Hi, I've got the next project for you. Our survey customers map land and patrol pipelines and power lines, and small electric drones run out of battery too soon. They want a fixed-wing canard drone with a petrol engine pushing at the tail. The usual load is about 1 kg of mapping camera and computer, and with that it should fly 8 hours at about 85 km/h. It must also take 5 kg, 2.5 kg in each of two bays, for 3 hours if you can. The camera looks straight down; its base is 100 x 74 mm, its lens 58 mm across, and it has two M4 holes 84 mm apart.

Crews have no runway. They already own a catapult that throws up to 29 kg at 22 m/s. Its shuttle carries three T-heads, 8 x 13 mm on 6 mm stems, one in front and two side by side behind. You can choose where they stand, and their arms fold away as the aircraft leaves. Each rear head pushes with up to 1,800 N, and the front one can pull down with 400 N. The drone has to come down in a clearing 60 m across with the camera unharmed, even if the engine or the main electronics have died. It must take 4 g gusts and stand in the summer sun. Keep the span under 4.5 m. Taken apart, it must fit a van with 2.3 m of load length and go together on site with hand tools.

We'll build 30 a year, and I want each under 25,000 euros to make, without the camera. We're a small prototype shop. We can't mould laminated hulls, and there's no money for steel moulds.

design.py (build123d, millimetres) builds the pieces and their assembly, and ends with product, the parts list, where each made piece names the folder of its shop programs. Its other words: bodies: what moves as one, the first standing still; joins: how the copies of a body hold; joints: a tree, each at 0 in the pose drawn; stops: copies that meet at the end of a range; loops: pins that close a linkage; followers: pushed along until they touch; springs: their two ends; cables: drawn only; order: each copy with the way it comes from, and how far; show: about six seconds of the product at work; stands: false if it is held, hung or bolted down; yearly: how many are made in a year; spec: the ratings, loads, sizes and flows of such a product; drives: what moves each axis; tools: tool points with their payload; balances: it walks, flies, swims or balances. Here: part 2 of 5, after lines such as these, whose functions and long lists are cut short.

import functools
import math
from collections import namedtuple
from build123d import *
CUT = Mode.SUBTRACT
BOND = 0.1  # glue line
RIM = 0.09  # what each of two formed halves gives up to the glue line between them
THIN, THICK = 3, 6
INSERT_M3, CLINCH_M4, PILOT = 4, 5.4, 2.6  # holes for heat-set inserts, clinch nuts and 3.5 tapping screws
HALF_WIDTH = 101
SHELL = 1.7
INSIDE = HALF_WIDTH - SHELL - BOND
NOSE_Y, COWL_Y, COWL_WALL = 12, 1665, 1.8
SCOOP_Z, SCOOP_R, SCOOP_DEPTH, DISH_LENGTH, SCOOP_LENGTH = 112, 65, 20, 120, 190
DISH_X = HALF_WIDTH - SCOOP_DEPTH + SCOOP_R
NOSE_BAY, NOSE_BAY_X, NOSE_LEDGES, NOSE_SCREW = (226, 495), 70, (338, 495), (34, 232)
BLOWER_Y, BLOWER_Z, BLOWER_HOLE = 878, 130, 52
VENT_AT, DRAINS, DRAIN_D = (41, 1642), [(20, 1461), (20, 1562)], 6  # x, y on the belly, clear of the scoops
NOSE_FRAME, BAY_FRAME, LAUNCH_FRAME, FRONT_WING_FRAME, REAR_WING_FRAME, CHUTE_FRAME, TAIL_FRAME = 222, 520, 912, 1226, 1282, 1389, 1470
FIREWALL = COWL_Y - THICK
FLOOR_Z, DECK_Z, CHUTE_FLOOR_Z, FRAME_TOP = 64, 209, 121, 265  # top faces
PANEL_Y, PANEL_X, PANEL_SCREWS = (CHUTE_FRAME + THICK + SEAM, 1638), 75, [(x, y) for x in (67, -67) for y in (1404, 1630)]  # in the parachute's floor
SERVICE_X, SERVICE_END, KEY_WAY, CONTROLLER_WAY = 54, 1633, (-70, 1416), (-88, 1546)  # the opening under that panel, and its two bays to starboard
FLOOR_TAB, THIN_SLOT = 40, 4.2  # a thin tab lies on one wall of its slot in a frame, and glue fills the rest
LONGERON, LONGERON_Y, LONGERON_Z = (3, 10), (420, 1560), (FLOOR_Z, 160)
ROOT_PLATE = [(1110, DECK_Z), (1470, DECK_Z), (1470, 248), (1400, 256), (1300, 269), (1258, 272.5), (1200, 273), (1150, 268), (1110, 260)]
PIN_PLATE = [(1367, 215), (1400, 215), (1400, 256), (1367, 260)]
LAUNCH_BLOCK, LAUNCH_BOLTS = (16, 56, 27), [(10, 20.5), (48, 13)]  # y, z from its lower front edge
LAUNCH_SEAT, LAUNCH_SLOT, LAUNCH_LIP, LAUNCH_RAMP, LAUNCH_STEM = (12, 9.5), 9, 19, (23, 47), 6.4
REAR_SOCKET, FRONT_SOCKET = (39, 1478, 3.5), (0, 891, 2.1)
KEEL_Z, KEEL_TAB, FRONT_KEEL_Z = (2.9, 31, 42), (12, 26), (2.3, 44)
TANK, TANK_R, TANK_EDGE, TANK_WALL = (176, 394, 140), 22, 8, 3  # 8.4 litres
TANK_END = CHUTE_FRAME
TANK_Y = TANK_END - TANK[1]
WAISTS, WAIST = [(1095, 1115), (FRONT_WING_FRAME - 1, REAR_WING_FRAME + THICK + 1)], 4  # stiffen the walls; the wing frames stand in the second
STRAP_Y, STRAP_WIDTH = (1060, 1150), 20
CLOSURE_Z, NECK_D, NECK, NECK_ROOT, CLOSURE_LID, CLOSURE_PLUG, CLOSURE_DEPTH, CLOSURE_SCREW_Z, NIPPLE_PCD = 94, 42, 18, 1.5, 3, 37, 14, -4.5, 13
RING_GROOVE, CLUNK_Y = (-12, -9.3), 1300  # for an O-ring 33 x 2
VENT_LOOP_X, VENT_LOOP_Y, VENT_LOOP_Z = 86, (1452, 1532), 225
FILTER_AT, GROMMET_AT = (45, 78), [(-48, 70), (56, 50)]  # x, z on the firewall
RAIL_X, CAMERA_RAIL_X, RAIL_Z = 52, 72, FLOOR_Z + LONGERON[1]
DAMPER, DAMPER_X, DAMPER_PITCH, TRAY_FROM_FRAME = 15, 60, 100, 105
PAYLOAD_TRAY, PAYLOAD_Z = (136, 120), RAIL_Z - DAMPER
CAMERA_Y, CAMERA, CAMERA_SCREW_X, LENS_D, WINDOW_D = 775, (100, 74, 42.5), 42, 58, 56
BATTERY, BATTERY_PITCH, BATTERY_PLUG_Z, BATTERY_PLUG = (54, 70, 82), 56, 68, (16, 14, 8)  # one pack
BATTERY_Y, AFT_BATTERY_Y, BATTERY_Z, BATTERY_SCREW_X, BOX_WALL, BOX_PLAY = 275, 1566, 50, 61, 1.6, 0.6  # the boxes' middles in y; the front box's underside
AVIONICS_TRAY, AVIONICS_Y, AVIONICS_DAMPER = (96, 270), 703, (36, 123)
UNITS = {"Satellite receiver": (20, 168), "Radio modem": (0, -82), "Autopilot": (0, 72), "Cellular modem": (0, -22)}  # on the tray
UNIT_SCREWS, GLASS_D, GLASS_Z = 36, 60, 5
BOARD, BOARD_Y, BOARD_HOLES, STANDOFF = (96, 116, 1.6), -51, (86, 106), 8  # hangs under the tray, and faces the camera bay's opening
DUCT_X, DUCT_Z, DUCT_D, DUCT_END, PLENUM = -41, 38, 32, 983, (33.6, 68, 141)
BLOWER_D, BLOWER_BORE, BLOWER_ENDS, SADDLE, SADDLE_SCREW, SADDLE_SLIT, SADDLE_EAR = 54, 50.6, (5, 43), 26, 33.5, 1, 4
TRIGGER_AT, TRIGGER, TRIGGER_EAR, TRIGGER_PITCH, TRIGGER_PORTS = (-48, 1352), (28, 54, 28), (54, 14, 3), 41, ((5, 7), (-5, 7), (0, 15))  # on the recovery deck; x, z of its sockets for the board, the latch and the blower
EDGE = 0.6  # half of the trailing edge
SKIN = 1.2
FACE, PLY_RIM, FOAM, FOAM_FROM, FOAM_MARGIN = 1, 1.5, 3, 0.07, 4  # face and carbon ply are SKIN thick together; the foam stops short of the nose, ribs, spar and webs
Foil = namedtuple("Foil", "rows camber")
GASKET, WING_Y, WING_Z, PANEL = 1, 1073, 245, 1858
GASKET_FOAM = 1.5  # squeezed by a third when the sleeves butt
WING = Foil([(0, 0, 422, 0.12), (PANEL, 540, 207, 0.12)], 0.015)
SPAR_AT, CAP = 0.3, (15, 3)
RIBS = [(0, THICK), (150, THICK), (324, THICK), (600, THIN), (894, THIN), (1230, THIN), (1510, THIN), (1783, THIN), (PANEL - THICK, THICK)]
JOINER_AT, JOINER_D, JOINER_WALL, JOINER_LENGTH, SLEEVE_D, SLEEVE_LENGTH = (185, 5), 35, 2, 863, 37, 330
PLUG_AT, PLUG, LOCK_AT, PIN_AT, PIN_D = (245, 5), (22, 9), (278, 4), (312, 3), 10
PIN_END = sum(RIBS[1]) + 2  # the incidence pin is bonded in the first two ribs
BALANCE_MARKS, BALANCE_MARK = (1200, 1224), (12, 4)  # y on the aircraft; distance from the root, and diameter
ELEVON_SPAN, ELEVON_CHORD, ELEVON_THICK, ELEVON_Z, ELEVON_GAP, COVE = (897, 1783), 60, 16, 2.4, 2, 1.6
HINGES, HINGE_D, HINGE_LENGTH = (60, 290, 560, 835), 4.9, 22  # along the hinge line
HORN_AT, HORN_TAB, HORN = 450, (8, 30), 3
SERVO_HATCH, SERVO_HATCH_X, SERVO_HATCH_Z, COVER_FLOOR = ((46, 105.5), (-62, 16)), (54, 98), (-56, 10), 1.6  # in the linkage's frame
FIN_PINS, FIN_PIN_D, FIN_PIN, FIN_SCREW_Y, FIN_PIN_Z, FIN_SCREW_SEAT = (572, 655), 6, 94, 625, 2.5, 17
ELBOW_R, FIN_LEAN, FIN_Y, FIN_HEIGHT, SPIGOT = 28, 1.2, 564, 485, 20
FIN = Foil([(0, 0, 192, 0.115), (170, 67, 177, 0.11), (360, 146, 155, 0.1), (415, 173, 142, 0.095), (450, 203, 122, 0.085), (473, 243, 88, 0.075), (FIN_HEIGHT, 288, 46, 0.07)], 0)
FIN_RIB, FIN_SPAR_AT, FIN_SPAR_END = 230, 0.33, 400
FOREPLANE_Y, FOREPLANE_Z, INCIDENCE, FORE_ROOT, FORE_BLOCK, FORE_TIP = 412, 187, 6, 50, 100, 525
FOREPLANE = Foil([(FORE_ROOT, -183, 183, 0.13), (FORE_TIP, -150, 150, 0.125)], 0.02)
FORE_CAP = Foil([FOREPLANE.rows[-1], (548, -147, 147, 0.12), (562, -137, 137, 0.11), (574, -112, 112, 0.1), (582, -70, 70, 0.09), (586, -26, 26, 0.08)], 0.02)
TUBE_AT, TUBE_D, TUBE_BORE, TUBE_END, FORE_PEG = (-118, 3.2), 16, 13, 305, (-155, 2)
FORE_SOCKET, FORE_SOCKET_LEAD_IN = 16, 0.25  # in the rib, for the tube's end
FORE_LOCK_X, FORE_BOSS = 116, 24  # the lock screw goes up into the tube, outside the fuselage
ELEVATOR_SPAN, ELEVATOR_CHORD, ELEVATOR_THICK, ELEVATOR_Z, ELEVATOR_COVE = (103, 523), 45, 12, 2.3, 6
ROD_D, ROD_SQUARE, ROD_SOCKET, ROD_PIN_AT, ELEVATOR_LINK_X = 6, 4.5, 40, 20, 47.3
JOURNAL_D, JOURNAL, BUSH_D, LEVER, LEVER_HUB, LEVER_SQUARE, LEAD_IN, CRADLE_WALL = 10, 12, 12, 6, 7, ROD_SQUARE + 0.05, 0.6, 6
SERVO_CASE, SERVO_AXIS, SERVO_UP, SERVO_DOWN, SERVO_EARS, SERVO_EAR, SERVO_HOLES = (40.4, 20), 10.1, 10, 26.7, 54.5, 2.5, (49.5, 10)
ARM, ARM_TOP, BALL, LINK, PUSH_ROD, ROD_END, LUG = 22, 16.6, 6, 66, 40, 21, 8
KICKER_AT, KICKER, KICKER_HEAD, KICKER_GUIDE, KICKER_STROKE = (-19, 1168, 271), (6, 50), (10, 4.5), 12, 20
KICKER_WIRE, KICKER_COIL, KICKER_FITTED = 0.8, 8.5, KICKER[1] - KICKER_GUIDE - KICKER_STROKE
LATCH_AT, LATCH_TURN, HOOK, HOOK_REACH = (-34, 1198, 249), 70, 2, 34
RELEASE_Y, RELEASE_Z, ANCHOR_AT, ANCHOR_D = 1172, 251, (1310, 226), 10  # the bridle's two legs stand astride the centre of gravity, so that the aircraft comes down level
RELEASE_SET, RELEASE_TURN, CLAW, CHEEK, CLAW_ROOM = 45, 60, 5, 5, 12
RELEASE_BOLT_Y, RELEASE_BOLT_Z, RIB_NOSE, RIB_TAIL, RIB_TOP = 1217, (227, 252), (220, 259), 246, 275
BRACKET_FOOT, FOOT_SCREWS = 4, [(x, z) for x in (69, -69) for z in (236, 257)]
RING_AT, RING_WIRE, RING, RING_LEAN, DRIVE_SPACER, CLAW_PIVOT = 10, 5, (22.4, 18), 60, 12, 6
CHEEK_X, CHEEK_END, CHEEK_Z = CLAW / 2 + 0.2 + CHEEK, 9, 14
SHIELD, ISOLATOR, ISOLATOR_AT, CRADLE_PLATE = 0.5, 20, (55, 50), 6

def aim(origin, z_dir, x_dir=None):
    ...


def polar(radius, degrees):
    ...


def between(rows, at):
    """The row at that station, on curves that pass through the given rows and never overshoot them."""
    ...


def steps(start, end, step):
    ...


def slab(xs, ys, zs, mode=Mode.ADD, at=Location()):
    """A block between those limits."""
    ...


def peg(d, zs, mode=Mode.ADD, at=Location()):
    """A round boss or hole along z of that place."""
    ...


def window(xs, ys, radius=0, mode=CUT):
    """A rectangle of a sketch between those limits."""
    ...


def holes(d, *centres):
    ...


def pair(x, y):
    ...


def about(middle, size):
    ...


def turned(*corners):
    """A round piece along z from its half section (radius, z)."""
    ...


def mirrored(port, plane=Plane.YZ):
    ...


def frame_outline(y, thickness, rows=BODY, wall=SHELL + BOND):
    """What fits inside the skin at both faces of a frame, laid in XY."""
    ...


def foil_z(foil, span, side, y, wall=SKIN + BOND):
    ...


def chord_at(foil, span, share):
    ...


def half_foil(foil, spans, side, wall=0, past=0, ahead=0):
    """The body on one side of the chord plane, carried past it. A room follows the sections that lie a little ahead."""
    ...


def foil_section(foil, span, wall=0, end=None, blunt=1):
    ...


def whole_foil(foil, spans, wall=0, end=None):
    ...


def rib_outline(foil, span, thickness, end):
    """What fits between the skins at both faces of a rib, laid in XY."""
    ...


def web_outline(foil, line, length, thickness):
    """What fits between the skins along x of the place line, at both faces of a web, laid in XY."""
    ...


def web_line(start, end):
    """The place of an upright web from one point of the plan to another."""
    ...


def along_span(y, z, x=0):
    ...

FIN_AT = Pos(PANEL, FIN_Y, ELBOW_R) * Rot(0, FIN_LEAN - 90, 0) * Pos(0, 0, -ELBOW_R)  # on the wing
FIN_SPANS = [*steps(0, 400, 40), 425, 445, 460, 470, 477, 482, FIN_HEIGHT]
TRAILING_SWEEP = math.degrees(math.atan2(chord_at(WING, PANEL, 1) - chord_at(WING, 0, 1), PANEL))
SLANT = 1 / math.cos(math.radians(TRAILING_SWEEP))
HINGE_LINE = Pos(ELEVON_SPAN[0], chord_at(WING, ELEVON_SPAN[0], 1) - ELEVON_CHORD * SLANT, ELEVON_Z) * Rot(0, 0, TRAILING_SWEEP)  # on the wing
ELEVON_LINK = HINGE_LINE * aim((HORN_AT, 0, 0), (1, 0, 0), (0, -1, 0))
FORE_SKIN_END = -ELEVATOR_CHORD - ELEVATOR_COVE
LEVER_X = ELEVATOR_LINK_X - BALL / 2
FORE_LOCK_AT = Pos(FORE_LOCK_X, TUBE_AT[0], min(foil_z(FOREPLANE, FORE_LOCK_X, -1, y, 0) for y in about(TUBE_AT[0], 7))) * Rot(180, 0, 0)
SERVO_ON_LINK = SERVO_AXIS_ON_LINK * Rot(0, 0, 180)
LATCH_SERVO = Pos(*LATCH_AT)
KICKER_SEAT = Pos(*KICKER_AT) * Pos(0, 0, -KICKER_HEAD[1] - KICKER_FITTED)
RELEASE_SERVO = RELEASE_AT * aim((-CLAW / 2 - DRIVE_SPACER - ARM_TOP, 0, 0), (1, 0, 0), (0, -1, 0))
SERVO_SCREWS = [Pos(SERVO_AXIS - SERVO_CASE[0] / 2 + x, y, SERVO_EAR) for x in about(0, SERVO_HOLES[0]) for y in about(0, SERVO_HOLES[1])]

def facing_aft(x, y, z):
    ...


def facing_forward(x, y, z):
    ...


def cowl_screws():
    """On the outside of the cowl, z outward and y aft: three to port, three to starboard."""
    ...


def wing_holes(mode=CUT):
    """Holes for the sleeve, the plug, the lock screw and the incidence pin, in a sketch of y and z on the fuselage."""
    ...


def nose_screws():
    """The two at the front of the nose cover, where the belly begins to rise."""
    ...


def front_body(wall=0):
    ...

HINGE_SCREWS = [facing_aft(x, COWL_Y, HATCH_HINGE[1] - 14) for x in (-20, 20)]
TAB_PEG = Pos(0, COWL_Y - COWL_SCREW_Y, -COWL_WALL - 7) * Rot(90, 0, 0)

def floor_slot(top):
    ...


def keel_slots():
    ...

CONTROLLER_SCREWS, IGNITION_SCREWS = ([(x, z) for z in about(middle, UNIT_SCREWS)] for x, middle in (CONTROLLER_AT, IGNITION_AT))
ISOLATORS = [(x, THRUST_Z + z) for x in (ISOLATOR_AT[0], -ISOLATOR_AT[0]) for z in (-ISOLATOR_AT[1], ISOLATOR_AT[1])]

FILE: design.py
def make_firewall():
    with BuildPart() as wall:
        with BuildSketch():
            add(frame_outline(FIREWALL, THICK))
            holes(2 * (SCOOP_R + SHELL + 3 * BOND), *pair(DISH_X, SCOOP_Z))
            holes(6.6, *ISOLATORS)
            holes(16, *GROMMET_AT)
            holes(8.2, FILTER_AT)
            holes(5.2, *((p.X, p.Z) for p in ((place * TAB_PEG).position for place in cowl_screws())))
            holes(3.8, *((place.position.X, place.position.Z) for place in HINGE_SCREWS))
            holes(3.4, *IGNITION_SCREWS)
            keel_slots()
            floor_slot(CHUTE_FLOOR_Z)
        extrude(amount=THICK / 2, both=True)
    return wall.part


def make_heat_shield():
    with BuildPart() as shield:
        with BuildSketch():
            window((-74, 74), (22, 236), 22, Mode.ADD)
            holes(3.4, *IGNITION_SCREWS)
            holes(6.6, *ISOLATORS)
            holes(23, *GROMMET_AT)
            holes(8.2, FILTER_AT)
        extrude(amount=SHIELD / 2, both=True)
    return shield.part


def make_tank_floor():
    with BuildPart() as floor:
        with BuildSketch():
            window((-INSIDE, INSIDE), (LAUNCH_FRAME + THICK, TAIL_FRAME), mode=Mode.ADD)
            window(about(0, FLOOR_TAB), (LAUNCH_FRAME, TAIL_FRAME + THICK), mode=Mode.ADD)
            for y in STRAP_Y:
                for x in about(0, TANK[0] + 1):
                    window(about(x, 3), about(y, STRAP_WIDTH + 2), 1)
            for ys in ((945, 1035), (1180, 1270), (1295, 1375)):
                window((-45, 45), ys, 20)
        extrude(amount=THIN / 2, both=True)
    return floor.part


TRIGGER_SCREWS = [(x, TRIGGER_AT[1]) for x in about(TRIGGER_AT[0], TRIGGER_PITCH)]


def make_recovery_deck():
    with BuildPart() as deck:
        with BuildSketch():
            window((-INSIDE, INSIDE), (REAR_WING_FRAME + THICK, CHUTE_FRAME), mode=Mode.ADD)
            window((22, 66), (1303, 1376), 14)
            holes(5.5, *TRIGGER_SCREWS)
        extrude(amount=THIN / 2, both=True)
    return deck.part


def make_parachute_floor():
    """A rim for the floor panel. Its opening runs forward over the tank's closure, and out to starboard over the generator controller and its screws."""
    with BuildPart() as floor:
        with BuildSketch():
            port = [(INSIDE, CHUTE_FRAME + THICK), (INSIDE, LONGERON_Y[1]), (76, 1620), (76, FIREWALL)]  # narrows between the dishes
            Polygon(*port, *((-x, y) for x, y in port[::-1]), align=None)
            window(about(0, FLOOR_TAB), (FIREWALL - 1, COWL_Y), mode=Mode.ADD)
            window((-SERVICE_X, SERVICE_X), (CHUTE_FRAME - 12, SERVICE_END), 12)
            window((KEY_WAY[0], 0), (KEY_WAY[1], CONTROLLER_WAY[1]), 5)
            window((CONTROLLER_WAY[0], 0), (TAIL_FRAME + THIN, CONTROLLER_WAY[1]), 3)
            holes(7, *((VENT_LOOP_X, y) for y in VENT_LOOP_Y))
            holes(5.5, *PANEL_SCREWS)
        extrude(amount=THIN / 2, both=True)
    return floor.part


def make_floor_panel():
    """Gives access to the tank's closure, the fuel lines, the generator controller and the aft battery box."""
    with BuildPart() as panel:
        with BuildSketch():
            window((-PANEL_X, PANEL_X), PANEL_Y, 5, Mode.ADD)
            holes(5.5, *PANEL_SCREWS)
        extrude(amount=THIN / 2, both=True)
    return panel.part


def make_root_plate():
    with BuildPart() as plate:
        with BuildSketch():
            Polygon(*ROOT_PLATE, align=None)
            wing_holes()
            window((1130, 1205), (224, 252), 12)
        extrude(amount=THICK / 2, both=True)
    return plate.part


PIN_CENTRE = (WING_Y + PIN_AT[0], WING_Z + PIN_AT[1])


def make_pin_plate():
    """Bonded on the root plate, it takes the incidence pin's load down into the wood."""
    with BuildPart() as plate:
        with BuildSketch():
            Polygon(*PIN_PLATE, align=None)
            holes(PIN_D + 0.1, PIN_CENTRE)
        extrude(amount=THIN / 2, both=True)
    return plate.part


def make_launch_socket():
    """x aft, y up. A T-head of the catapult's shuttle lies in the hooked slot, where it pushes and holds down; when the shuttle stops, it leaves aft by the ramp, and its arm folds away."""
    width, length, height = LAUNCH_BLOCK
    (seat, middle), (low, high) = LAUNCH_SEAT, about(LAUNCH_SEAT[1], LAUNCH_SLOT)
    with BuildPart() as socket:
        with BuildSketch() as side:
            Polygon((0, 0), (LAUNCH_LIP, 0), (LAUNCH_LIP, low), (seat, low), (seat, high), (LAUNCH_RAMP[0], high), (LAUNCH_RAMP[1], 0), (length, 0), (length, height), (0, height), align=None)
            holes(LAUNCH_SLOT, LAUNCH_SEAT)
            fillet(side.vertices().sort_by_distance((LAUNCH_RAMP[0], high, 0))[0], 10)
            fillet(side.vertices().sort_by_distance((LAUNCH_LIP, low, 0))[0], 2)
            holes(5, *LAUNCH_BOLTS)
        extrude(amount=width / 2, both=True)
        with BuildSketch(Plane.XZ):  # for the T-head's stem
            window((seat - LAUNCH_SLOT / 2, LAUNCH_LIP + 6), about(0, LAUNCH_STEM), 2.6, Mode.ADD)
        extrude(amount=-middle, mode=CUT)
    return socket.part


def socket_bolts(socket):
    return [(socket[1] + y, socket[2] + z) for y, z in LAUNCH_BOLTS]


def make_launch_keel():
    """Spreads the catapult's push along the belly, and ties the firewall to the tail frame."""
    front, (low, top, shoulder) = TAIL_FRAME + THICK, KEEL_Z
    with BuildPart() as keel:
        with BuildSketch():
            Polygon((front, low), (FIREWALL, low), (FIREWALL, top), (front + 32, top), (front + 22, shoulder), (front, shoulder), align=None)
            window((TAIL_FRAME, COWL_Y), KEEL_TAB, mode=Mode.ADD)
            holes(10, (DRAINS[1][1], low))  # lets spilt fuel through to the drain
            holes(5.2, *socket_bolts(REAR_SOCKET))
        extrude(amount=THICK / 2, both=True)
    return keel.part


def make_front_keel():
    with BuildPart() as keel:
        with BuildSketch():
            window((FRONT_SOCKET[1] - 2, FRONT_SOCKET[1] + LAUNCH_BLOCK[1]), FRONT_KEEL_Z, mode=Mode.ADD)
            holes(5.2, *socket_bolts(FRONT_SOCKET))
        extrude(amount=THICK / 2, both=True)
    return keel.part


RAIL_DAMPERS = [(DAMPER_X, y) for y in about(TRAY_FROM_FRAME, DAMPER_PITCH)]


def make_tray_rail():
    """y = 0 butts on the bay frame."""
    length = BAY_FRAME - NOSE_FRAME - THIN
    with BuildPart() as rail:
        with BuildSketch():
            Polygon((RAIL_X, 0), (INSIDE, 0), (INSIDE, 190), (92, length), (76, length), (RAIL_X, 175), align=None)
            holes(4.5, *RAIL_DAMPERS)
            window((70, 88), (70, 140), 8)
        extrude(amount=THICK / 2, both=True)
    return rail.part


def make_camera_rail():
    """Runs from the bay frame to the launch frame, with an ear for each damper."""
    with BuildPart() as rail:
        with BuildSketch():
            window((CAMERA_RAIL_X, INSIDE), (BAY_FRAME + THIN, LAUNCH_FRAME), mode=Mode.ADD)
            for y in about(CAMERA_Y, DAMPER_PITCH):
                Polygon((RAIL_X, y - 9), (CAMERA_RAIL_X, y - 18), (CAMERA_RAIL_X, y + 18), (RAIL_X, y + 9), align=None)
                holes(4.5, (DAMPER_X, y))
        extrude(amount=THICK / 2, both=True)
    return rail.part


def make_payload_tray():
    with BuildPart() as tray:
        with BuildSketch():
            RectangleRounded(*PAYLOAD_TRAY, 8)
            holes(LENS_D + 4, (0, 0))
            holes(4.5, *pair(CAMERA_SCREW_X, 0), *pair(DAMPER_X, DAMPER_PITCH / 2), *pair(DAMPER_X, -DAMPER_PITCH / 2))
        extrude(amount=THIN / 2, both=True)
    return tray.part


def make_avionics_beam():
    with BuildPart() as beam:
        with BuildSketch():
            Rectangle(2 * INSIDE, 20)
            holes(4.5, *pair(AVIONICS_DAMPER[0], 0))
        extrude(amount=THICK / 2, both=True)
    return beam.part


UNIT_HOLES = [(x, y) for x, middle in UNITS.values() for y in about(middle, UNIT_SCREWS)]
BOARD_POSTS = [(x, y) for x in about(0, BOARD_HOLES[0]) for y in about(BOARD_Y, BOARD_HOLES[1])]
TRAY_DAMPERS = [*pair(AVIONICS_DAMPER[0], -AVIONICS_DAMPER[1]), *pair(*AVIONICS_DAMPER)]


def make_avionics_tray():
    with BuildPart() as tray:
        with BuildSketch():
            RectangleRounded(*AVIONICS_TRAY, 8)
            x, y = UNITS["Satellite receiver"]  # on a tongue, away from the transmitters and the heavy leads
            window(about(x, 48), (AVIONICS_DAMPER[1] - 10, y + 28), 8, Mode.ADD)
            holes(4.5, *TRAY_DAMPERS)
            holes(3.4, *UNIT_HOLES, *BOARD_POSTS)
            window((-26, 26), (12, 36), 8)  # the autopilot's lead and plug
        extrude(amount=THIN / 2, both=True)
    return tray.part


def make_power_board():
    with BuildPart() as board:
        with BuildSketch():
            Rectangle(*BOARD[:2])
            with GridLocations(*BOARD_HOLES, 2, 2):
                Circle(1.6, mode=CUT)
        extrude(amount=BOARD[2])
    return board.part


PACKS, PARKING = about(0, BATTERY_PITCH), (8, 16, 8)
POCKET = [size + BOX_PLAY for size in BATTERY]
# Blind sockets hold the plugs of the leads that have no pack; x points out of them
FRONT_PARKING = [Pos(x, BATTERY_Y + BATTERY[1] / 2 + BATTERY_PLUG[1], BATTERY_Z + BATTERY_PLUG_Z + 11) * Rot(0, 0, 90) for x in about(0, 2 * BATTERY_SCREW_X - 32)]
AFT_PARKING = [Pos(BATTERY[1] / 2 + BATTERY_PLUG[1], AFT_BATTERY_Y + y, 58) for y in PACKS]


def parking_boss(place):
    slab((1 - BATTERY_PLUG[1], 0), about(0, PARKING[1] + 4), about(0, PARKING[2] + 4), at=place)
    slab((-PARKING[0], 0), about(0, PARKING[1] + 2 * BOND), about(0, PARKING[2] + 2 * BOND), CUT, place)


def make_battery_box():
    """Open below, with a pocket for each pack. Its two legs lie on the nose frame and carry the front of the nose cover."""
    width, length, height = POCKET
    with BuildPart() as box:
        slab(about(0, BATTERY_PITCH + width + 4), about(BATTERY_Y, length + 4), (BATTERY_Z, BATTERY_Z + height + 2))
        for x, _ in pair(*NOSE_SCREW):
            slab(about(x, 10), (NOSE_FRAME + THIN, BATTERY_Y - length / 2), (0, BATTERY_Z + height + 2))
        for x, y in pair(BATTERY_SCREW_X, BATTERY_Y):
            slab(about(x, 8.4), about(y, 9), (BATTERY_Z, BATTERY_Z + 20))
            peg(INSERT_M3, (0, 9), CUT, Pos(x, y, BATTERY_Z))
        add(front_body(SHELL + BOND), mode=Mode.INTERSECT)
        for x, place in zip(PACKS, FRONT_PARKING):
            parking_boss(place)
            slab(about(x, width), about(BATTERY_Y, length), (BATTERY_Z, BATTERY_Z + height), CUT)
            slab(about(x, BATTERY_PLUG[0] + 2), (BATTERY_Y, BATTERY_Y + length), (BATTERY_Z, BATTERY_Z + BATTERY_PLUG_Z + BATTERY_PLUG[2] / 2 + 0.8), CUT)
        peg(44, (-70, 70), CUT, along_span(BATTERY_Y, BATTERY_Z + 52))
        for place in nose_screws():
            peg(INSERT_M3, (-SHELL - 9, 0), CUT, place)
    return box.part


AFT_BOX_TOP = KEEL_Z[1] + BOX_WALL + BATTERY[2]
AFT_BOX_INSERTS = [Pos(0, y, AFT_BOX_TOP) for y in about(AFT_BATTERY_Y, 2 * BATTERY_SCREW_X)]


def make_aft_battery_box():
    """Takes one pack or both, to balance a heavy payload."""
    length, width, _ = POCKET
    with BuildPart() as box:
        slab(about(0, width + 2 * BOX_WALL), about(AFT_BATTERY_Y, BATTERY_PITCH + length + 2 * BOX_WALL), (KEEL_Z[1], AFT_BOX_TOP))
        for place in AFT_BOX_INSERTS:
            slab(about(0, 9), about(0, 8.4), (-20, 0), at=place)
            peg(INSERT_M3, (-9, 0), CUT, place)
        for y, place in zip(about(AFT_BATTERY_Y, BATTERY_PITCH), AFT_PARKING):
            parking_boss(place)
            slab(about(0, width), about(y, length), (KEEL_Z[1] + BOX_WALL, AFT_BOX_TOP), CUT)
            slab((0, width), about(y, BATTERY_PLUG[0] + 2), (KEEL_Z[1] + BATTERY_PLUG_Z - 6, AFT_BOX_TOP), CUT)
            slab(about(0, 40), about(y, 32), (0, AFT_BOX_TOP), CUT)
            peg(36, (-50, 0), CUT, along_span(y, KEEL_Z[1] + 42))
    return box.part


def make_battery_lid():
    with BuildPart() as lid:
        with BuildSketch():
            RectangleRounded(2 * BATTERY_SCREW_X + 12, 40, 6)
            holes(3.4, *pair(BATTERY_SCREW_X, 0))
        extrude(amount=THIN / 2, both=True)
    return lid.part


# Tank and cushion blower

CLOSURE_AT = facing_aft(0, TANK_END + NECK, CLOSURE_Z)
CLOSURE_SCREWS = [Rot(0, 0, -90 * k) * Pos(NECK_D / 2, 0, CLOSURE_SCREW_Z) * Rot(0, 90, 0) for k in range(3)]  # on the dry side of the O-ring; at the sides and on top, where a key reaches them
NIPPLES = [polar(NIPPLE_PCD / 2, 90 + 120 * k) for k in range(3)]  # feed, filler, vent


def tank_body(wall, neck):
    """What lies that far inside the tank's outside, with that length of neck."""
    slide = wall * math.tan(math.radians(22.5))
    rows = [(TANK_Y + wall, 0), *(row for a, b in WAISTS for row in ((a - WAIST - slide, 0), (a - slide, WAIST), (b + slide, WAIST), (b + WAIST + slide, 0))), (TANK_END - wall, 0)]
    with BuildPart() as body:
        for y, inset in rows:
            with BuildSketch(Plane.XZ.offset(-y)):
                window(about(0, TANK[0] - 2 * (inset + wall)), (FLOOR_Z + wall, FLOOR_Z + TANK[2] - inset - wall), TANK_R - wall, Mode.ADD)
        loft(ruled=True)
        fillet([edge for k in (0, -1) for edge in body.edges().group_by(Axis.Y)[k]], TANK_EDGE - wall)
        peg(NECK_D - 2 * wall, (-NECK - wall - 1, neck - NECK), at=CLOSURE_AT)
        fillet(body.edges().filter_by(GeomType.CIRCLE).filter_by(lambda edge: edge.is_closed).sort_by(Axis.Y)[0], NECK_ROOT + wall)
    return body.part


def make_tank():
    """Moulded in one piece. In the launch its rear wall bears on the chute frame. Open-cell foam in its front part stops the fuel from surging"""
    with BuildPart() as tank:
        add(tank_body(0, NECK))
        add(tank_body(TANK_WALL, NECK), mode=CUT)
        peg(CLOSURE_PLUG, (-CLOSURE_DEPTH - 1, 0), CUT, CLOSURE_AT)  # bored for the O-ring
        add(CLOSURE_AT * Solid.make_cone(CLOSURE_PLUG / 2, CLOSURE_PLUG / 2 + 0.8, 0.8, Plane.XY.offset(-0.8)), mode=CUT)
        for place in CLOSURE_SCREWS:
            peg(3.2, (-4, 1), CUT, CLOSURE_AT * place)
    return tank.part


PLUG_R, GROOVE_R = CLOSURE_PLUG / 2 - 0.1, CLOSURE_PLUG / 2 - 1.55
CLOSURE = [(0, -CLOSURE_DEPTH), (PLUG_R - 0.5, -CLOSURE_DEPTH), (PLUG_R, 0.5 - CLOSURE_DEPTH), (PLUG_R, RING_GROOVE[0]), *((GROOVE_R, z) for z in RING_GROOVE), (PLUG_R, RING_GROOVE[1]), (PLUG_R, 0),
           (NECK_D / 2, 0), (NECK_D / 2, CLOSURE_LID - 0.5), (NECK_D / 2 - 0.5, CLOSURE_LID), (0, CLOSURE_LID)]
CLOSURE_TAPS, CLOSURE_TAP = [place * Pos(0, 0, PLUG_R - NECK_D / 2) for place in CLOSURE_SCREWS], 7.5


def make_tank_closure():
    with BuildPart() as closure:
        add(turned(*CLOSURE))
        with Locations(*((x, y, CLOSURE_LID) for x, y in NIPPLES)):
            Hole(2.5)
        for place in CLOSURE_TAPS:
            peg(3, (-CLOSURE_TAP, 1), CUT, place)
    return closure.part


BLOWER_AT = aim((-HALF_WIDTH, BLOWER_Y, BLOWER_Z), (1, 0, 0), (0, 1, 0))  # z inward from the skin
SADDLE_AT = BLOWER_AT * Rot(0, 0, 135)  # y points to the camera bay's opening, through which the blower is changed
SADDLE_END = HALF_WIDTH + DUCT_X - PLENUM[0] / 2
SADDLE_SCREWS = [SADDLE_AT * aim((x, y, (SADDLE + SADDLE_END) / 2), (0, 1, 0), (1, 0, 0)) for x, y in pair(SADDLE_SCREW, SADDLE_SLIT + SADDLE_EAR)]


def make_blower_inlet():
    with BuildPart() as inlet:
        add(turned((24.5, 0), (BLOWER_HOLE / 2 - BOND, 0), (BLOWER_HOLE / 2 - BOND, SHELL + BOND), (29.5, SHELL + BOND), (29.5, BLOWER_ENDS[0] - 0.3), (23.5, BLOWER_ENDS[0] - 0.3), (23.5, 1)))
        for y in (-14, -5, 5, 14):  # finger guard
            slab(about(0, 2 * math.sqrt(24.7 ** 2 - y * y)), about(y, 1.4), (1, 4))
    return inlet.part


def saddle_half(ears, side, end, hole):
    """Half a ring round the blower, with two ears."""
    with BuildPart() as half:
        peg(BLOWER_D + 6, (SADDLE, end), at=SADDLE_AT)
        slab((-40, 40), (ears[0], 40 * side), (SADDLE, end), Mode.INTERSECT, SADDLE_AT)
        slab(about(0, 2 * SADDLE_SCREW + 8), ears, (SADDLE, end), at=SADDLE_AT)
        peg(BLOWER_D, (SADDLE, end), CUT, SADDLE_AT)
        for place in SADDLE_SCREWS:
            peg(hole, (-20, 0), CUT, place)
    return half.part


def make_blower_clamp():
    return saddle_half((SADDLE_SLIT, SADDLE_SLIT + SADDLE_EAR), 1, SADDLE_END - 0.4, 3.8)


def make_blower_duct():
    wall, bottom = 1.6, DUCT_Z - 17
    saddle = saddle_half((0, -9.5), -1, SADDLE_END, PILOT)
    with BuildPart() as duct:
        slab(about(DUCT_X, PLENUM[0]), (LAUNCH_FRAME - PLENUM[1], LAUNCH_FRAME), (bottom, bottom + PLENUM[2]))
        fillet(duct.edges().filter_by(Axis.X).group_by(Axis.Y)[0], 14)
        offset(amount=-wall, mode=CUT)
        add(saddle)
        peg(BLOWER_BORE, (SADDLE_END - 1, SADDLE_END + wall + 1), CUT, BLOWER_AT)
        peg(DUCT_D, (LAUNCH_FRAME - 1, DUCT_END), at=facing_aft(DUCT_X, 0, DUCT_Z))
        peg(DUCT_D - 5, (LAUNCH_FRAME - 3, DUCT_END), CUT, facing_aft(DUCT_X, 0, DUCT_Z))
        for x in (-5, 5):  # bars that back the flap at touchdown
            slab(about(DUCT_X + x, 1.6), (DUCT_END - 5, DUCT_END), about(DUCT_Z, DUCT_D - 5))
    return duct.part


def make_duct_flap():
    """A check valve: bonded along its top edge only."""
    with BuildPart() as flap:
        with BuildSketch():
            Circle(DUCT_D / 2 - 0.5)
        extrude(amount=0.5, both=True)
    return flap.part


# Latch and canopy release

def servo_lugs(place):
    """Two lugs under a servo's ears, with pilot holes."""
    for xs in ((SERVO_AXIS + 0.3, SERVO_AXIS + 9), (SERVO_AXIS - SERVO_CASE[0] - 9, SERVO_AXIS - SERVO_CASE[0] - 0.3)):
        slab(xs, about(0, SERVO_CASE[1]), (-LUG, 0), at=place)
    for screw in SERVO_SCREWS:
        peg(PILOT, (-SERVO_EAR - LUG - 1, 0), CUT, place * screw)

def servo_window(place):
    """For a servo that drops in along its axis, with a notch for its lead."""
    slab((SERVO_AXIS - SERVO_CASE[0] - 0.3, SERVO_AXIS + 0.3), about(0, SERVO_CASE[1] + 0.6), (-LUG - 1, 1), CUT, place)
    slab((SERVO_AXIS, SERVO_AXIS + 5), about(0, 3.6), (-LUG - 1, 1), CUT, place)


def bracket_foot(hand):
    """Lies on the front wing frame, beside the release block."""
    slab((hand * 22, hand * 76), (FRONT_WING_FRAME - BRACKET_FOOT, FRONT_WING_FRAME), (230, FRAME_TOP - 2))
    for x, z in FOOT_SCREWS:
        peg(5.5, (0, BRACKET_FOOT), CUT, facing_forward(x, FRONT_WING_FRAME, z))


def make_latch_bracket():
    x, y, z = LATCH_AT
    outer, inner = x + SERVO_AXIS - SERVO_CASE[0], x + SERVO_AXIS
    with BuildPart() as bracket:
        bracket_foot(-1)
        slab((outer - 9, -22), (y, FRONT_WING_FRAME), (z - LUG, z))
        slab((outer - 9, inner + 9), (y - SERVO_CASE[1] / 2 - 5, y + SERVO_CASE[1] / 2), (z - LUG, z))
        slab(about(KICKER_AT[0] - 2, 12), (KICKER_AT[1], y), (z - LUG, KICKER_SEAT.position.Z))
        servo_lugs(LATCH_SERVO)
        peg(KICKER[0] + 7, (-KICKER_GUIDE, 0), at=KICKER_SEAT)
        peg(KICKER[0] + 0.3, (-KICKER_GUIDE, 0), CUT, KICKER_SEAT)
        servo_window(LATCH_SERVO)
    return bracket.part


def make_kicker_spring():
    """Under the kicker's head, it throws the hatch's front edge up into the air stream."""
    return make_tube(KICKER_COIL, KICKER_COIL - 2 * KICKER_WIRE, 0, KICKER_FITTED)


def make_release_bracket():
    x, y, z = RELEASE_SERVO.position
    front, rear = y + SERVO_AXIS - SERVO_CASE[0], y + SERVO_AXIS
    with BuildPart() as bracket:
        bracket_foot(1)
        slab((x, x + LUG), (front - 9, FRONT_WING_FRAME), (z - SERVO_CASE[1] / 2 - 8, z + SERVO_CASE[1] / 2))
        slab((x, x + LUG), (front - 0.3, rear + 0.3), about(z, SERVO_CASE[1] + 0.6), CUT)
        servo_lugs(RELEASE_SERVO)
    return bracket.part


def make_latch_hook():
    """Lies on the servo's arm, round the arm's screw, and reaches over the hatch's catch."""
    with BuildPart() as hook:
        with BuildSketch():
            with Locations(((HOOK_REACH - 6) / 2, 0)):
                SlotOverall(HOOK_REACH + 6, 12)
            holes(5.5, (0, 0))
            holes(3.2, (ARM, 0))
        extrude(amount=HOOK / 2, both=True)
    return hook.part


RELEASE_BACK = RELEASE_Y - FRONT_WING_FRAME
RELEASE_BOLTS = [(RELEASE_Y - RELEASE_BOLT_Y, z - RELEASE_Z) for z in RELEASE_BOLT_Z]
RELEASE_SIDE = [(RELEASE_BACK, RIB_NOSE[0] - RELEASE_Z), (RELEASE_BOLTS[0][0] + 8, RIB_NOSE[0] - RELEASE_Z), (CHEEK_END, -10), (CHEEK_END, CHEEK_Z), (RELEASE_BACK, CHEEK_Z)]


def make_release_block():
    """About the claw's pivot, x forward and y up. The bridle ring lies in a vee, out of which any pull draws it once the claw has opened."""
    root = RING_AT - RING_WIRE / 2 * math.sqrt(2) - 0.1
    with BuildPart() as block:
        with BuildSketch() as side:
            Polygon(*RELEASE_SIDE, align=None)
            Polygon((0, root), (10, root + 10), (-10, root + 10), align=None, mode=CUT)
            fillet(side.vertices().sort_by_distance((0, root, 0))[0], RING_WIRE / 2)
            holes(CLAW_PIVOT - 0.03, (0, 0))  # press fit
            holes(5.2, *RELEASE_BOLTS)
        extrude(amount=CHEEK_X, both=True)
        slab((-CLAW_ROOM, 20), (-40, 20), about(0, CLAW + 0.4), CUT)
    return block.part


BRIDLE_ANCHOR = [(2.6, -CHEEK_X), (ANCHOR_D / 2, -CHEEK_X), (ANCHOR_D / 2, CHEEK_X), (2.6, CHEEK_X)]


def make_bridle_anchor():
    """Bolted between the release ribs; the bridle's rear leg is looped round it."""
    return turned(*BRIDLE_ANCHOR)


def make_release_claw():
    """x forward, y up. The finger is round about the pivot, so the ring's pull doesn't turn it."""
    inner = RING_AT + RING_WIRE / 2 + 0.3
    with BuildPart() as claw:
        with BuildSketch():
            Circle(inner + 7)
            Circle(inner, mode=CUT)
            Polygon((0, 0), polar(40, RELEASE_SET), polar(40, 115), align=None, mode=Mode.INTERSECT)
            Circle(7)
            with Locations(Rot(0, 0, RELEASE_SET) * Pos(ARM / 2, 0)):
                SlotCenterToCenter(ARM, 9)
            holes(CLAW_PIVOT + 0.1, (0, 0))
            holes(3.4, polar(ARM, RELEASE_SET))
        extrude(amount=CLAW / 2, both=True)
    return claw.part


# Wing

def cove_y(span, ahead=0):
    """y of the line that runs that far ahead of the elevon's cove."""
    return chord_at(WING, span, 1) - (ELEVON_CHORD + COVE + ahead) * SLANT


def elevon_bay():
    inner, outer = ELEVON_SPAN
    return [(inner, cove_y(inner) + 80), (inner, cove_y(inner)), (outer, cove_y(outer)), (outer, cove_y(outer) + 80)]


def servo_hatch(gap=0):
    """The opening under the elevon's servo, on the chord plane."""
    (x0, x1), (z0, z1) = SERVO_HATCH
    with BuildSketch() as opening:
        RectangleRounded(z1 - z0 - 2 * gap, x1 - x0 - 2 * gap, 2)
    return HINGE_LINE * Pos(HORN_AT + (z0 + z1) / 2, -(x0 + x1) / 2, -ELEVON_Z) * opening.sketch


def trim_skin(spans, side, rim=RIM):
    """Leaves a glue line at the seam and the ends."""
    slab(spans, (-200, 800), (side * rim, side * 60), Mode.INTERSECT)


def wing_layer(side, outer, inner, rim=RIM):
    """What lies between those two depths under one face of the wing."""
    with BuildPart() as layer:
        add(half_foil(WING, (0, PANEL), side, outer, 1 if outer else 0))
        add(half_foil(WING, (-5, PANEL + 5), side, inner, 2), mode=CUT)
        trim_skin((-1, PANEL - BOND), side, rim)
        extrude(Face(Wire.make_polygon(elevon_bay())), amount=40, both=True, mode=CUT)
        if side < 0:
            extrude(servo_hatch(), amount=40, both=True, mode=CUT)
    return layer.part


@functools.cache
def wing_skin(side):
    x, d = BALANCE_MARK
    with BuildPart() as skin:
        add(wing_layer(side, 0, FACE))
        if side < 0:  # the black carbon shows through the balance marks
            for y in BALANCE_MARKS:
                peg(d, (-40, 0), CUT, Pos(x, y - WING_Y, 0))
    return skin.part


def foam_section(side, span, front):
    """Ahead of the spar and the sleeve's webs, or behind them; its edges are bevelled."""
    spar, webs = about(spar_point(span)[1], CAP[0] + 2 * FOAM_MARGIN), about(JOINER_AT[0], SLEEVE_D + 2 * (THIN + FOAM_MARGIN))
    ahead, behind = (min(spar[0], webs[0]), max(spar[1], webs[1])) if span < SLEEVE_LENGTH else spar
    start, end = (chord_at(WING, span, FOAM_FROM), ahead) if front else (behind, cove_y(span, THICK + FOAM_MARGIN))
    outer, inner = (Edge.make_spline([Vector(span, y, foil_z(WING, span, side, y, depth)) for y in steps(start + bevel, end - bevel, (end - start - 2 * bevel) / 10)], parameters=list(range(11)))
                    for depth, bevel in (((FACE + SKIN) / 2, 0), (SKIN + FOAM, FOAM)))
    return Wire([outer, Edge.make_line(outer @ 1, inner @ 1), inner, Edge.make_line(inner @ 0, outer @ 0)])


@functools.cache
def wing_lining(side):
    """A carbon ply at 45 degrees closes the torsion box and keeps the face from growing with heat; between the ribs, foam under a glass ply keeps both from buckling."""
    (x0, x1), (z0, z1) = SERVO_HATCH
    ply = wing_layer(side, FACE, SKIN, PLY_RIM)
    with BuildPart() as foam:
        for (inner, thickness), (outer, _) in zip(RIBS, RIBS[1:]):
            for front in (True, False):
                add(Solid.make_loft([foam_section(side, span, front) for span in (inner + thickness + FOAM_MARGIN, outer - FOAM_MARGIN)], ruled=True))
        slab((x0 - 5, x1 + 5), (0, -30 * side), (z0 - 8, z1 + 8), CUT, ELEVON_LINK)  # round the servo
    with BuildPart() as lining:
        add([ply, foam.part])
    return lining.part


def make_port_upper_skin():
    return wing_skin(1)


def make_port_lower_skin():
    return wing_skin(-1)


def make_starboard_upper_skin():
    return mirrored(wing_skin(1))


def make_starboard_lower_skin():
    return mirrored(wing_skin(-1))


def spar_point(span):
    return span, chord_at(WING, span, SPAR_AT)


def cap_z(span, side):
    """The height of a spar cap's middle: it lies against the skin at the root and at the tip."""
    root, tip = (side * (min(side * foil_z(WING, s, side, y) for y in about(spar_point(s)[1], CAP[0] + 0.6)) - CAP[1] / 2) for s in (0, PANEL))
    return root + (tip - root) * span / PANEL


CAP_SPAN = (THICK / 2, PANEL - THICK / 2)
CAP_LENGTH = round(math.dist(*map(spar_point, CAP_SPAN)))
SPAR_SLOPE = (spar_point(PANEL)[1] - spar_point(0)[1]) / PANEL
WEB_SPAN = (SLEEVE_LENGTH + THIN + 1, PANEL - THICK - 0.5)


def cap_at(side):
    root, tip = (Vector(*spar_point(s), cap_z(s, side)) for s in CAP_SPAN)
    return aim((root + tip) / 2, (tip - root).cross(Vector(-SPAR_SLOPE, 1, 0)), tip - root)


def make_spar_web():
    inner, outer = WEB_SPAN
    stretch = math.hypot(1, SPAR_SLOPE)
    with BuildPart() as web:
        with BuildSketch():
            Polygon(*(((s - inner) * stretch, cap_z(s, side) - side * (CAP[1] / 2 + BOND)) for s, side in ((inner, -1), (outer, -1), (outer, 1), (inner, 1))), align=None)
            for span, thickness in RIBS:  # half laps for the ribs
                if inner < span < outer - THIN:
                    window(about((span + thickness / 2 - inner) * stretch, thickness * stretch + THIN * SPAR_SLOPE + 2 * BOND), (ELEVON_Z, 40))
        extrude(amount=THIN / 2, both=True)
    return web.part


def rear_web_place(inner, outer, thickness):
    ends = [(s, cove_y(s, thickness / 2)) for s in (inner + thickness / 10 + BOND, outer - thickness / 10 - BOND)]
    return web_line(*ends), math.dist(*ends)


def make_inner_rear_web():
    with BuildPart() as web:
        with BuildSketch():
            add(web_outline(WING, *rear_web_place(THICK, ELEVON_SPAN[0] - THIN, THIN), THIN))
        extrude(amount=THIN / 2, both=True)
    return web.part


def make_hinge_web():
    line, length = rear_web_place(*ELEVON_SPAN, THICK)
    with BuildPart() as web:
        with BuildSketch():
            add(web_outline(WING, line, length, THICK))
            holes(HINGE_D + 2 * BOND, *(((line.inverse() * HINGE_LINE * Pos(u, 0, 0)).position.X, ELEVON_Z) for u in HINGES))
        extrude(amount=THICK / 2, both=True)
    return web.part


def make_wing_rib(number):
    span, thickness = RIBS[number - 1]
    root, tip, closes_bay = number == 1, number == len(RIBS), span + thickness == ELEVON_SPAN[0] or span == ELEVON_SPAN[1]
    end = chord_at(WING, span, 0.93) if root or tip or closes_bay else cove_y(span, THICK if span > ELEVON_SPAN[0] else THIN) - BOND
    spar, depth = spar_point(span + thickness / 2)[1], between(WING.rows, span)[2] * WING.rows[0][3]
    with BuildPart() as rib:
        with BuildSketch():
            add(rib_outline(WING, span, thickness, end))
            for side in (1, -1):
                window(about(spar, CAP[0] * math.hypot(1, SPAR_SLOPE) + thickness * SPAR_SLOPE + 2 * BOND), (cap_z(span + thickness, side) - side * (CAP[1] / 2 + BOND), side * 60))
            if span < SLEEVE_LENGTH:
                holes(SLEEVE_D + 2 * BOND, JOINER_AT)
            elif not tip:
                window(about(spar, THIN * math.hypot(1, SPAR_SLOPE) + thickness * SPAR_SLOPE + 2 * BOND), (-40, ELEVON_Z + BOND))
            if span >= ELEVON_SPAN[1]:
                holes(FIN_PIN_D + 0.2, *((y, FIN_PIN_Z) for y in FIN_PINS))
            if span < PIN_END:
                holes(PIN_D + 2 * BOND, PIN_AT)
            if root:
                window(about(PLUG_AT[0], PLUG[0] + 2 * BOND), about(PLUG_AT[1], PLUG[1] + 2 * BOND), 2.1)
                holes(6.5, LOCK_AT)
            elif tip:
                holes(5.5, (FIN_SCREW_Y, FIN_PIN_Z))
            else:  # the servo's lead runs through this slot
                window((chord_at(WING, span, 0.44), chord_at(WING, span, 0.59)), about(depth / 9, depth * 0.4), depth * 0.19)
            if not tip:
                holes(depth * 0.45, (chord_at(WING, span, 0.13), depth / 18))
        extrude(amount=thickness / 2, both=True)
    return rib.part


def sleeve_web_place(number):
    """Ahead of the sleeve (odd numbers) or behind it, in the first and the second bay."""
    (inner, thickness), (outer, _) = RIBS[(number - 1) // 2:][:2]
    y = JOINER_AT[0] + (SLEEVE_D + THIN + BOND) / 2 * (-1) ** number
    return web_line((inner + thickness + BOND, y), (outer - BOND, y)), outer - inner - thickness - 2 * BOND


def make_sleeve_web(number):
    """Takes the shear between the sleeve and the spar's caps."""
    line, length = sleeve_web_place(number)
    start, y, _ = line.position
    crossing_at, reach = (y - spar_point(0)[1]) / SPAR_SLOPE, (CAP[0] * math.hypot(1, SPAR_SLOPE) + THIN + 0.6) / 2 / SPAR_SLOPE
    with BuildPart() as web:
        with BuildSketch():
            add(web_outline(WING, line, length, THIN))
            for side in (1, -1):
                window(about(crossing_at - start, 2 * reach), (cap_z(crossing_at + reach, side) - side * (CAP[1] / 2 + BOND), side * 60))
        extrude(amount=THIN / 2, both=True)
    return web.part


def make_nose_bead():
    """Fills the leading edge ahead of the ribs, and laps both skins."""
    return Solid.make_loft([foil_section(WING, span, SKIN + 1.5 * BOND, chord_at(WING, span, 0.02) + SKIN - BOND, blunt=2.2) for span in (1, PANEL - 1)], ruled=True)


def make_sleeve_cap():
    with BuildPart() as cap:
        with BuildSketch():
            Circle(SLEEVE_D / 2 + 2)
        extrude(amount=THIN / 2, both=True)
    return cap.part


def make_root_gasket():
    with BuildPart() as gasket:
        with BuildSketch():
            add(rib_outline(WING, 0, 0, chord_at(WING, 0, 0.93)))
            holes(SLEEVE_D + 1, JOINER_AT)
            holes(PIN_D + 3, PIN_AT, LOCK_AT)
            window(about(PLUG_AT[0], PLUG[0] + 2), about(PLUG_AT[1], PLUG[1] + 2), 3)
        extrude(amount=GASKET_FOAM / 2, both=True)
    return gasket.part


INCIDENCE_PIN = [(0, -16), (3, -16), (PIN_D / 2, -12), (PIN_D / 2, PIN_END - 1), (PIN_D / 2 - 1, PIN_END), (0, PIN_END)]


def make_incidence_pin():
    return turned(*INCIDENCE_PIN)


def wedge(nose, shoulder, thick, chord):
    """The section of a control surface about its hinge line."""
    upper = [(nose, 2.6), (shoulder, thick / 2), (chord, EDGE)]
    return [*upper, *((y, -z) for y, z in upper[::-1])]


ELEVON_SECTION = wedge(COVE, 3.4, ELEVON_THICK, ELEVON_CHORD)
ELEVON_ENDS = (ELEVON_GAP * SLANT, (ELEVON_SPAN[1] - ELEVON_SPAN[0] - ELEVON_GAP) * SLANT)
HORN_X = HORN_AT - BALL / 2 - HORN / 2


def make_elevon():
    with BuildPart() as elevon:
        with BuildSketch(Plane.YZ.offset(-20)):
            Polygon(*ELEVON_SECTION, align=None)
        extrude(amount=ELEVON_ENDS[1] + 40)
        for x, keep in zip(ELEVON_ENDS, (Keep.TOP, Keep.BOTTOM)):  # its ends lie along the flow
            split(bisect_by=Plane((x, 0, 0), z_dir=polar(1, -TRAILING_SWEEP)), keep=keep)
        for x in HINGES:
            peg(HINGE_D + BOND, (0, HINGE_LENGTH + 2), CUT, facing_aft(x, 0, 0))
        with BuildSketch():
            with Locations((HORN_X, sum(HORN_TAB) / 2)):
                SlotCenterToCenter(HORN_TAB[1] - HORN_TAB[0], HORN + 2 * BOND, rotation=90)
        extrude(amount=ELEVON_THICK, both=True, mode=CUT)
    return elevon.part


def make_elevon_horn():
    """x forward from the hinge line, y down."""
    with BuildPart() as horn:
        with BuildSketch():
            Polygon((-HORN_TAB[1], -3), (-HORN_TAB[0], -5), (-HORN_TAB[0], 9), (3.2, ARM - 3.2), (-3.2, ARM + 3.2), (-HORN_TAB[1], 7), align=None)
            with Locations((0, ARM)):
                Circle(4.6)
            holes(3, (0, ARM))
            holes(4, (-14, 1), (-24, 1))  # keys for the glue
        extrude(amount=HORN / 2, both=True)
    return horn.part


COVER_SEAT = SERVO_CASE[1] / 2
COVER_SCREWS = [ELEVON_LINK * aim((x, COVER_SEAT + COVER_FLOOR, z), (0, 1, 0), (1, 0, 0)) for x in SERVO_HATCH_X for z in SERVO_HATCH_Z]


def make_port_servo_cover():
    with BuildPart() as cover:
        extrude(Pos(0, 0, ELEVON_Z - COVER_SEAT) * servo_hatch(0.3), amount=10, dir=(0, 0, -1))
        add(whole_foil(WING, (1200, 1500)), mode=Mode.INTERSECT)
        servo_lugs(ELEVON_LINK * SERVO_ON_LINK)
        slab(about(LINK, 23), (5, 20), (-BALL / 2 - 4.5, 1 - BALL / 2), CUT, ELEVON_LINK)  # slot for the arm
        for place in COVER_SCREWS:
            peg(3.4, (-2, 0), CUT, place)
            peg(6.4, (0, 6), CUT, place)
    return cover.part


def make_port_servo_frame():
    (x0, x1), (z0, z1) = SERVO_HATCH
    with BuildPart() as frame:
        slab((x0 - 3.5, x1 + 3.5), (3, 20), (z0 - 6, z1 + 6), at=ELEVON_LINK)
        add(whole_foil(WING, (1200, 1500), SKIN + BOND / 2, cove_y(1200)), mode=Mode.INTERSECT)
        slab((x0, x1), (COVER_SEAT, 20), (z0, z1), CUT, ELEVON_LINK)
        slab((x0, x1), (0, 20), (z0 + 12, z1 - 12), CUT, ELEVON_LINK)
        for place in COVER_SCREWS:
            peg(INSERT_M3, (-10, 0), CUT, place)
    return frame.part


def make_starboard_servo_cover():
    return mirrored(make_port_servo_cover())


def make_starboard_servo_frame():
    return mirrored(make_port_servo_frame())


# Fin

FIN_AHEAD = 0.8  # keeps the wall even where the leading edge sweeps over the top


def make_left_fin_skin():
    """Outboard on the port fin, inboard on the starboard one."""
    with BuildPart() as skin:
        add(half_foil(FIN, FIN_SPANS, -1))
        add(half_foil(FIN, [-2, *FIN_SPANS[1:-1], FIN_HEIGHT - SKIN], -1, SKIN, 2, FIN_AHEAD), mode=CUT)
        trim_skin((BOND, FIN_HEIGHT + 1), -1)
    return skin.part


def make_right_fin_skin():
    return mirrored(make_left_fin_skin(), Plane.XY)


def make_port_fin_elbow():
    _, lead, chord, thick = WING.rows[-1]
    sections = []
    for share in steps(0, 1, 1 / 6):
        row = (lead + (FIN_Y - lead) * share ** 1.5, chord + (FIN.rows[0][2] - chord) * share ** 1.5, thick + (FIN.rows[0][3] - thick) * share)
        turn = Pos(PANEL, 0, ELBOW_R) * Rot(0, (FIN_LEAN - 90) * share, 0) * Pos(0, 0, -ELBOW_R)
        sections.append(turn * foil_section(Foil([(0, *row), (1, *row)], WING.camber * (1 - share)), 0))
    with BuildPart() as elbow:
        add(Solid.make_loft(sections))
        add(FIN_AT * Pos(-FIN_AHEAD, 0, 0) * whole_foil(FIN, (0, SPIGOT + FIN_AHEAD), SKIN + BOND, chord_at(FIN, 0, 0.85)))
        for y, d in ((34, 11), (49, 13), (85, 13), (100, 13), (115, 11), (128, 9)):
            peg(d, (-6, SPIGOT + 1), CUT, FIN_AT * along_span(y, 0))
        slab((-0.2, 2 * SPIGOT), (-20, 20), about(0, THICK + 2 * BOND), CUT, FIN_AT * fin_spar_place()[0])
        for y in FIN_PINS:
            peg(FIN_PIN_D + BOND, (-1, 20), CUT, along_span(y, FIN_PIN_Z, PANEL))
        for d, xs in ((6, (-1, 1.5)), (4.5, (-1, 60)), (7.6, (FIN_SCREW_SEAT, 60))):
            peg(d, xs, CUT, along_span(FIN_SCREW_Y, FIN_PIN_Z, PANEL))
    return elbow.part


def make_starboard_fin_elbow():
    return mirrored(make_port_fin_elbow())


def fin_spar_place():
    ends = [(s, chord_at(FIN, s, FIN_SPAR_AT)) for s in (2, FIN_SPAR_END)]
    return web_line(*ends), math.dist(*ends)


def make_fin_spar():
    with BuildPart() as spar:
        with BuildSketch():
            add(web_outline(FIN, *fin_spar_place(), THICK))
        extrude(amount=THICK / 2, both=True)
    return spar.part


def make_fin_rib():
    """The tail of a rib, behind the spar."""
    line = fin_spar_place()[0]
    rise = Plane(line).x_dir.X
    with BuildPart() as rib:
        with BuildSketch():
            add(rib_outline(FIN, FIN_RIB, THIN, chord_at(FIN, FIN_RIB, 0.86)))
            window((0, (line * Pos((FIN_RIB + THIN) / rise, 0, -THICK / 2 - BOND)).position.Y), (-20, 20))
        extrude(amount=THIN / 2, both=True)
    return rib.part


# Foreplane

def foreplane_skin(side):
    with BuildPart() as skin:
        add(half_foil(FOREPLANE, (FORE_ROOT, FORE_TIP), side))
        add(half_foil(FOREPLANE, (FORE_ROOT - 5, FORE_TIP + 5), side, SKIN, 2), mode=CUT)
        trim_skin((FORE_ROOT + BOND, FORE_TIP - BOND), side)
        slab((0, 600), (FORE_SKIN_END, 10), (-20, 20), CUT)
        if side < 0:
            peg(4.5, (-3, 1), CUT, FORE_LOCK_AT)
    return skin.part


def make_port_upper_foreplane_skin():
    return foreplane_skin(1)


def make_port_lower_foreplane_skin():
    return foreplane_skin(-1)


def make_starboard_upper_foreplane_skin():
    return mirrored(foreplane_skin(1))


def make_starboard_lower_foreplane_skin():
    return mirrored(foreplane_skin(-1))


ELEVATOR_AXIS = along_span(-ELEVATOR_CHORD, ELEVATOR_Z)


def make_port_foreplane_root():
    span, boss = (FORE_ROOT, FORE_BLOCK), (FORE_ROOT, FORE_LOCK_X + FORE_BOSS / 2)
    with BuildPart() as root:
        add(whole_foil(FOREPLANE, boss, SKIN + BOND, FORE_SKIN_END))
        for ys in ((-200, TUBE_AT[0] - FORE_BOSS / 2), (TUBE_AT[0] + FORE_BOSS / 2, 0)):
            slab((FORE_BLOCK, boss[1] + 1), ys, (-20, 20), CUT)
        peg(ELEVATOR_THICK - 0.4, span, at=ELEVATOR_AXIS)  # bearing of the torque rod
        slab(span, (FORE_SKIN_END - 2, -ELEVATOR_CHORD), about(ELEVATOR_Z, 9))
        peg(ROD_D + 0.25, span, CUT, ELEVATOR_AXIS)
        peg(TUBE_D + 0.2, boss, CUT, along_span(*TUBE_AT))
        peg(4.2, (-8, 1), CUT, FORE_LOCK_AT)
        peg(5, (-5, 0), at=along_span(*FORE_PEG, FORE_ROOT))
        for y, d in ((-162, 9), (-142, 14), (-98, 13), (-72, 9)):
            peg(d, (FORE_ROOT + 14, FORE_BLOCK), CUT, along_span(y, TUBE_AT[1] - 0.6))
    return root.part


def make_port_foreplane_tip():
    with BuildPart() as tip:
        add(whole_foil(FORE_CAP, [FORE_TIP, 537, 548, 556, 562, 569, 574, 579, 582, 584.5, FORE_CAP.rows[-1][0]]))
        extrude(Face(foil_section(FOREPLANE, FORE_TIP, SKIN + BOND, FORE_SKIN_END)), amount=15, dir=(-1, 0, 0))
        for y, d in ((-130, 9), (-117, 12), (-102, 12), (-88, 11), (-75, 10), (-63, 8)):
            peg(d, (FORE_TIP - 16, FORE_TIP + 20), CUT, along_span(y, ELEVATOR_Z))
        peg(3.25, (FORE_TIP - 1, FORE_TIP + 11), CUT, ELEVATOR_AXIS)
    return tip.part


def make_starboard_foreplane_root():
    return mirrored(make_port_foreplane_root())


def make_starboard_foreplane_tip():
    return mirrored(make_port_foreplane_tip())


def make_foreplane_tube():
    with BuildPart() as tube:
        add(make_tube(TUBE_D, TUBE_BORE + BOND, -TUBE_END, TUBE_END))
        for z in (FORE_LOCK_X, -FORE_LOCK_X):
            peg(4.2, (0, TUBE_D), CUT, facing_forward(0, 0, z))
    return tube.part


def make_foreplane_insert():
    """Bonded in the tube; the lock screw goes into it."""
    with BuildPart() as insert:
        peg(TUBE_BORE, about(0, FORE_BOSS))
        peg(4, about(0, TUBE_D), CUT, facing_aft(0, 0, 0))
    return insert.part


FORE_RIB = (TUBE_END - FORE_SOCKET, FORE_SOCKET)


def make_foreplane_rib():
    """Its socket takes the tube's end and spreads the load into both skins."""
    ahead, behind = about(TUBE_AT[0], FORE_BOSS)
    with BuildPart() as rib:
        with BuildSketch():
            add(rib_outline(FOREPLANE, *FORE_RIB, FORE_SKIN_END - THIN))
            holes(TUBE_D + 0.2, TUBE_AT)
        extrude(amount=FORE_SOCKET / 2, both=True)
        chamfer(rib.edges().filter_by(GeomType.CIRCLE), FORE_SOCKET_LEAD_IN)
        for xs in ((-200, ahead), (behind, 0)):
            for side in (1, -1):
                slab(xs, (-20, 20), (side * THIN / 2, side * FORE_SOCKET), CUT)
    return rib.part


def foreplane_web_place(y, inner):
    outer = FORE_TIP - 15 - BOND
    return web_line((inner, y), (outer, y)), outer - inner


FORE_SPAR = (TUBE_AT[0] + 6, TUBE_END + 0.4)
FORE_WEB = (FORE_SKIN_END - THIN / 2, FORE_BLOCK + BOND)


def make_foreplane_spar():
    with BuildPart() as spar:
        with BuildSketch():
            add(web_outline(FOREPLANE, *foreplane_web_place(*FORE_SPAR), THIN))
        extrude(amount=THIN / 2, both=True)
    return spar.part


def make_foreplane_web():
    with BuildPart() as web:
        with BuildSketch():
            add(web_outline(FOREPLANE, *foreplane_web_place(*FORE_WEB), THIN))
        extrude(amount=THIN / 2, both=True)
    return web.part


ELEVATOR_SECTION = wedge(-4.8, 0, ELEVATOR_THICK, ELEVATOR_CHORD)


def make_elevator():
    inner, outer = ELEVATOR_SPAN
    with BuildPart() as elevator:
        with BuildSketch(Plane.YZ.offset(inner)):
            Polygon(*ELEVATOR_SECTION, align=None)
        extrude(amount=outer - inner)
        peg(ROD_D + BOND, (inner, inner + ROD_SOCKET), CUT, along_span(0, 0))
        peg(3 + BOND, (outer - 10, outer), CUT, along_span(0, 0))
        peg(2.1, (-10, 10), CUT, Pos(inner + ROD_PIN_AT, 0))
    return elevator.part


ROD_ENDS = (LEVER_X - LEVER - JOURNAL, ELEVATOR_SPAN[0] + ROD_SOCKET - 1)
BUSH_X = (LEVER_X - LEVER - 0.2 - JOURNAL, LEVER_X - LEVER - 0.2)
